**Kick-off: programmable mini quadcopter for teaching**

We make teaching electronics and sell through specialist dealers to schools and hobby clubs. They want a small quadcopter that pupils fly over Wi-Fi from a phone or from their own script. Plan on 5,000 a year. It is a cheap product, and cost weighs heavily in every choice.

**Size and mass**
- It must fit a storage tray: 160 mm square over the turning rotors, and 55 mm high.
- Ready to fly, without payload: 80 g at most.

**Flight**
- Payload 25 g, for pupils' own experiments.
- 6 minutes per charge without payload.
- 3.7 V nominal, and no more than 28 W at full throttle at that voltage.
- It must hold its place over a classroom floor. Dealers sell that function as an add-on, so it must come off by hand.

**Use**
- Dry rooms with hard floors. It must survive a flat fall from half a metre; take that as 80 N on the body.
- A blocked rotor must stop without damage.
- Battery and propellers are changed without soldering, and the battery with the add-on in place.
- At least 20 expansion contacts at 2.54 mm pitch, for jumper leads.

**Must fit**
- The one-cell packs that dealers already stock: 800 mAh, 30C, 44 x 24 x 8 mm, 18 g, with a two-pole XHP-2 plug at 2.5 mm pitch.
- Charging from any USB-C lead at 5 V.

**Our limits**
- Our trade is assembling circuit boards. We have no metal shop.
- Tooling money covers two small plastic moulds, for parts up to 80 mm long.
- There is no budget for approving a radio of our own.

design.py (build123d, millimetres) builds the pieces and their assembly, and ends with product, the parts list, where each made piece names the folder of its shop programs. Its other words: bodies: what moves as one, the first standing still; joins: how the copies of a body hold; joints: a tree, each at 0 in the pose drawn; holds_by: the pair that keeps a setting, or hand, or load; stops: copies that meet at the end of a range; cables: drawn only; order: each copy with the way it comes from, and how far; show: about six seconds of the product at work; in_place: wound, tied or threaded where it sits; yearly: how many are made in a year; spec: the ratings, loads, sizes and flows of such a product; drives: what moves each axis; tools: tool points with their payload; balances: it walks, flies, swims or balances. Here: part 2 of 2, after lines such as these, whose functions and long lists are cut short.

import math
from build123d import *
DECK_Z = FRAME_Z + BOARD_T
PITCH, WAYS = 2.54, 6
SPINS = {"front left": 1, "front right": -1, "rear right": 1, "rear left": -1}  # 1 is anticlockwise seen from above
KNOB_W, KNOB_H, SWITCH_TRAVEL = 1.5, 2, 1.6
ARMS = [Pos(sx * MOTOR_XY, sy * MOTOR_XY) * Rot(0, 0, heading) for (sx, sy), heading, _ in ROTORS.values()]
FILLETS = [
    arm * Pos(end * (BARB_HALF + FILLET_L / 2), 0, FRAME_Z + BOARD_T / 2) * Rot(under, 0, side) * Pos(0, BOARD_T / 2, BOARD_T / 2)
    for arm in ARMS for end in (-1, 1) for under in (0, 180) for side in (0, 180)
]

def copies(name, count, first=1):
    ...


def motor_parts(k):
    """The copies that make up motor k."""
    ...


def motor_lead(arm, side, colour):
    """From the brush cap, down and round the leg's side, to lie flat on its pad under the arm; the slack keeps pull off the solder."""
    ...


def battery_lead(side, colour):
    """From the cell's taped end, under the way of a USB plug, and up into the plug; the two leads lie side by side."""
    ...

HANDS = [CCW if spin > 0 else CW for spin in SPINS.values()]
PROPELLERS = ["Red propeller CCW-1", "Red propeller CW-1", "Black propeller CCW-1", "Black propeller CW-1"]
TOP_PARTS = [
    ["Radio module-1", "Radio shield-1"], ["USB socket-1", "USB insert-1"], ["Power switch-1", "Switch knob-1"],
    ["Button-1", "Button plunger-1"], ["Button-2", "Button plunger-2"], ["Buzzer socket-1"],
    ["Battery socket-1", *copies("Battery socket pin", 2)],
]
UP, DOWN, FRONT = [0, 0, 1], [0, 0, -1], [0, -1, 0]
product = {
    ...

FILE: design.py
    # Rails
    #   VBAT    CELL through a slow 7 A fuse and a 2 milliohm shunt, with a 300 uF reservoir; by an inner plane to the four motors.
    #           The controller reads the shunt on IO7, ramps the throttle and holds the four to 7 A together. When the current
    #           stays a quarter over what the throttle asks for 0.2 s, a rotor is blocked, and it stops all four.
    #   VLOGIC  CELL through a 1.5 A fuse; the 0.6 A charger feeds the cell through it
    #   5V      USB-C, 5 V 1 A
    #   VBUS    5V through a diode, or else VLOGIC through a transistor; feeds the regulator and the charger
    #   3V3     regulator, 3.3 V 0.5 A, enabled by the slide switch; radio, inertial sensor, serial bridge and sensor board
    #   1V8     regulator on the sensor board, 1.8 V 10 mA; flow sensor
    # Motors: each has two 6.3 A transistors in parallel on its arm, a flyback diode and two leads to the pads under the arm.
    #   The red or white lead is on VBAT: CCW motors at front left and rear right, CW at the other two, as each arm's arrow says.
    #   front left IO4, front right IO3, rear right IO6, rear left IO5; pull-downs stop all four when the switch is off
    # Sensors: inertial sensor on I2C (IO10, IO11); through the headers, flow sensor on SPI (IO35 to 37, IO42)
    #   and laser ranger on the second I2C bus (IO40, IO41); battery voltage on IO2
    "cables": [
        *[motor_lead(arm, side, colour) for arm, hand in zip(ARMS, HANDS) for side, colour in zip((-1, 1), hand["leads"])],
        battery_lead(1, "red"),
        battery_lead(-1, "black"),
    ],
    "order": [
        {"put": ["Frame board-1"]},
        *[{"put": unit, "from": UP, "travel": 15} for unit in TOP_PARTS],
        *[{"put": [f"Socket strip-{k + 1}", *copies("Socket contact", WAYS, k * WAYS + 1)], "from": DOWN, "travel": 15} for k in range(4)],
        {"put": copies("Leg", 4), "from": DOWN, "travel": 15},
        {"put": copies("Solder fillet", len(FILLETS)), "in_place": "poured"},  # laid with an iron, the legs held square in a jig
        {"put": copies("Grommet", 4), "from": UP, "travel": 15},
        # each motor goes in leads first, until its cap stands on the leg; the leads are then soldered to their pads
        *[{"put": motor_parts(k), "from": UP, "travel": 25} for k in range(1, 5)],
        {"put": copies("Guard", 4), "from": UP, "travel": 15},
        {"put": PROPELLERS, "from": UP, "travel": 15},
        {"put": ["Battery pad-1"], "from": DOWN, "travel": 30},
        {"put": ["Battery strap-1"], "in_place": "threaded"},
        {"group": "sensors", "steps": [
            {"put": ["Sensor board-1"]},
            {"put": ["Flow sensor-1"], "from": DOWN, "travel": 10},
            *[{"put": [f"Pin strip-{k + 1}", *copies("Header pin", WAYS, k * WAYS + 1)], "from": UP, "travel": 15} for k in range(4)],
        ]},
        {"put": ["@sensors"], "from": DOWN, "travel": 30},
        # the battery slides in between the boards, and the strap is drawn tight; its plug goes in last
        {"put": ["Battery-1", "Battery tape-1"], "from": FRONT, "travel": 50},
        {"put": ["Battery plug-1"], "from": FRONT, "travel": 15},
    ],
    "show": [
        {"move": {"power": SWITCH_TRAVEL}, "seconds": 0.6},
        {"light": True, "seconds": 0.4},
        {"move": {name: 360 * way for name, way in SPINS.items()}, "seconds": 1.5},
        {"move": {name: 2880 * way for name, way in SPINS.items()}, "seconds": 3.5, "steady": True},
    ],
    "spec": {
        "size": [None, None, 46],
        "grams": 73,
        "volts": 3.7,
        "watts": 28,  # at full throttle
        "run_hours": 0.1,
        "loads": [{"on": "Frame board-1", "newtons": 80, "way": DOWN, "at": [0, 0, DECK_Z]}],  # a flat fall from half a metre
    },
}
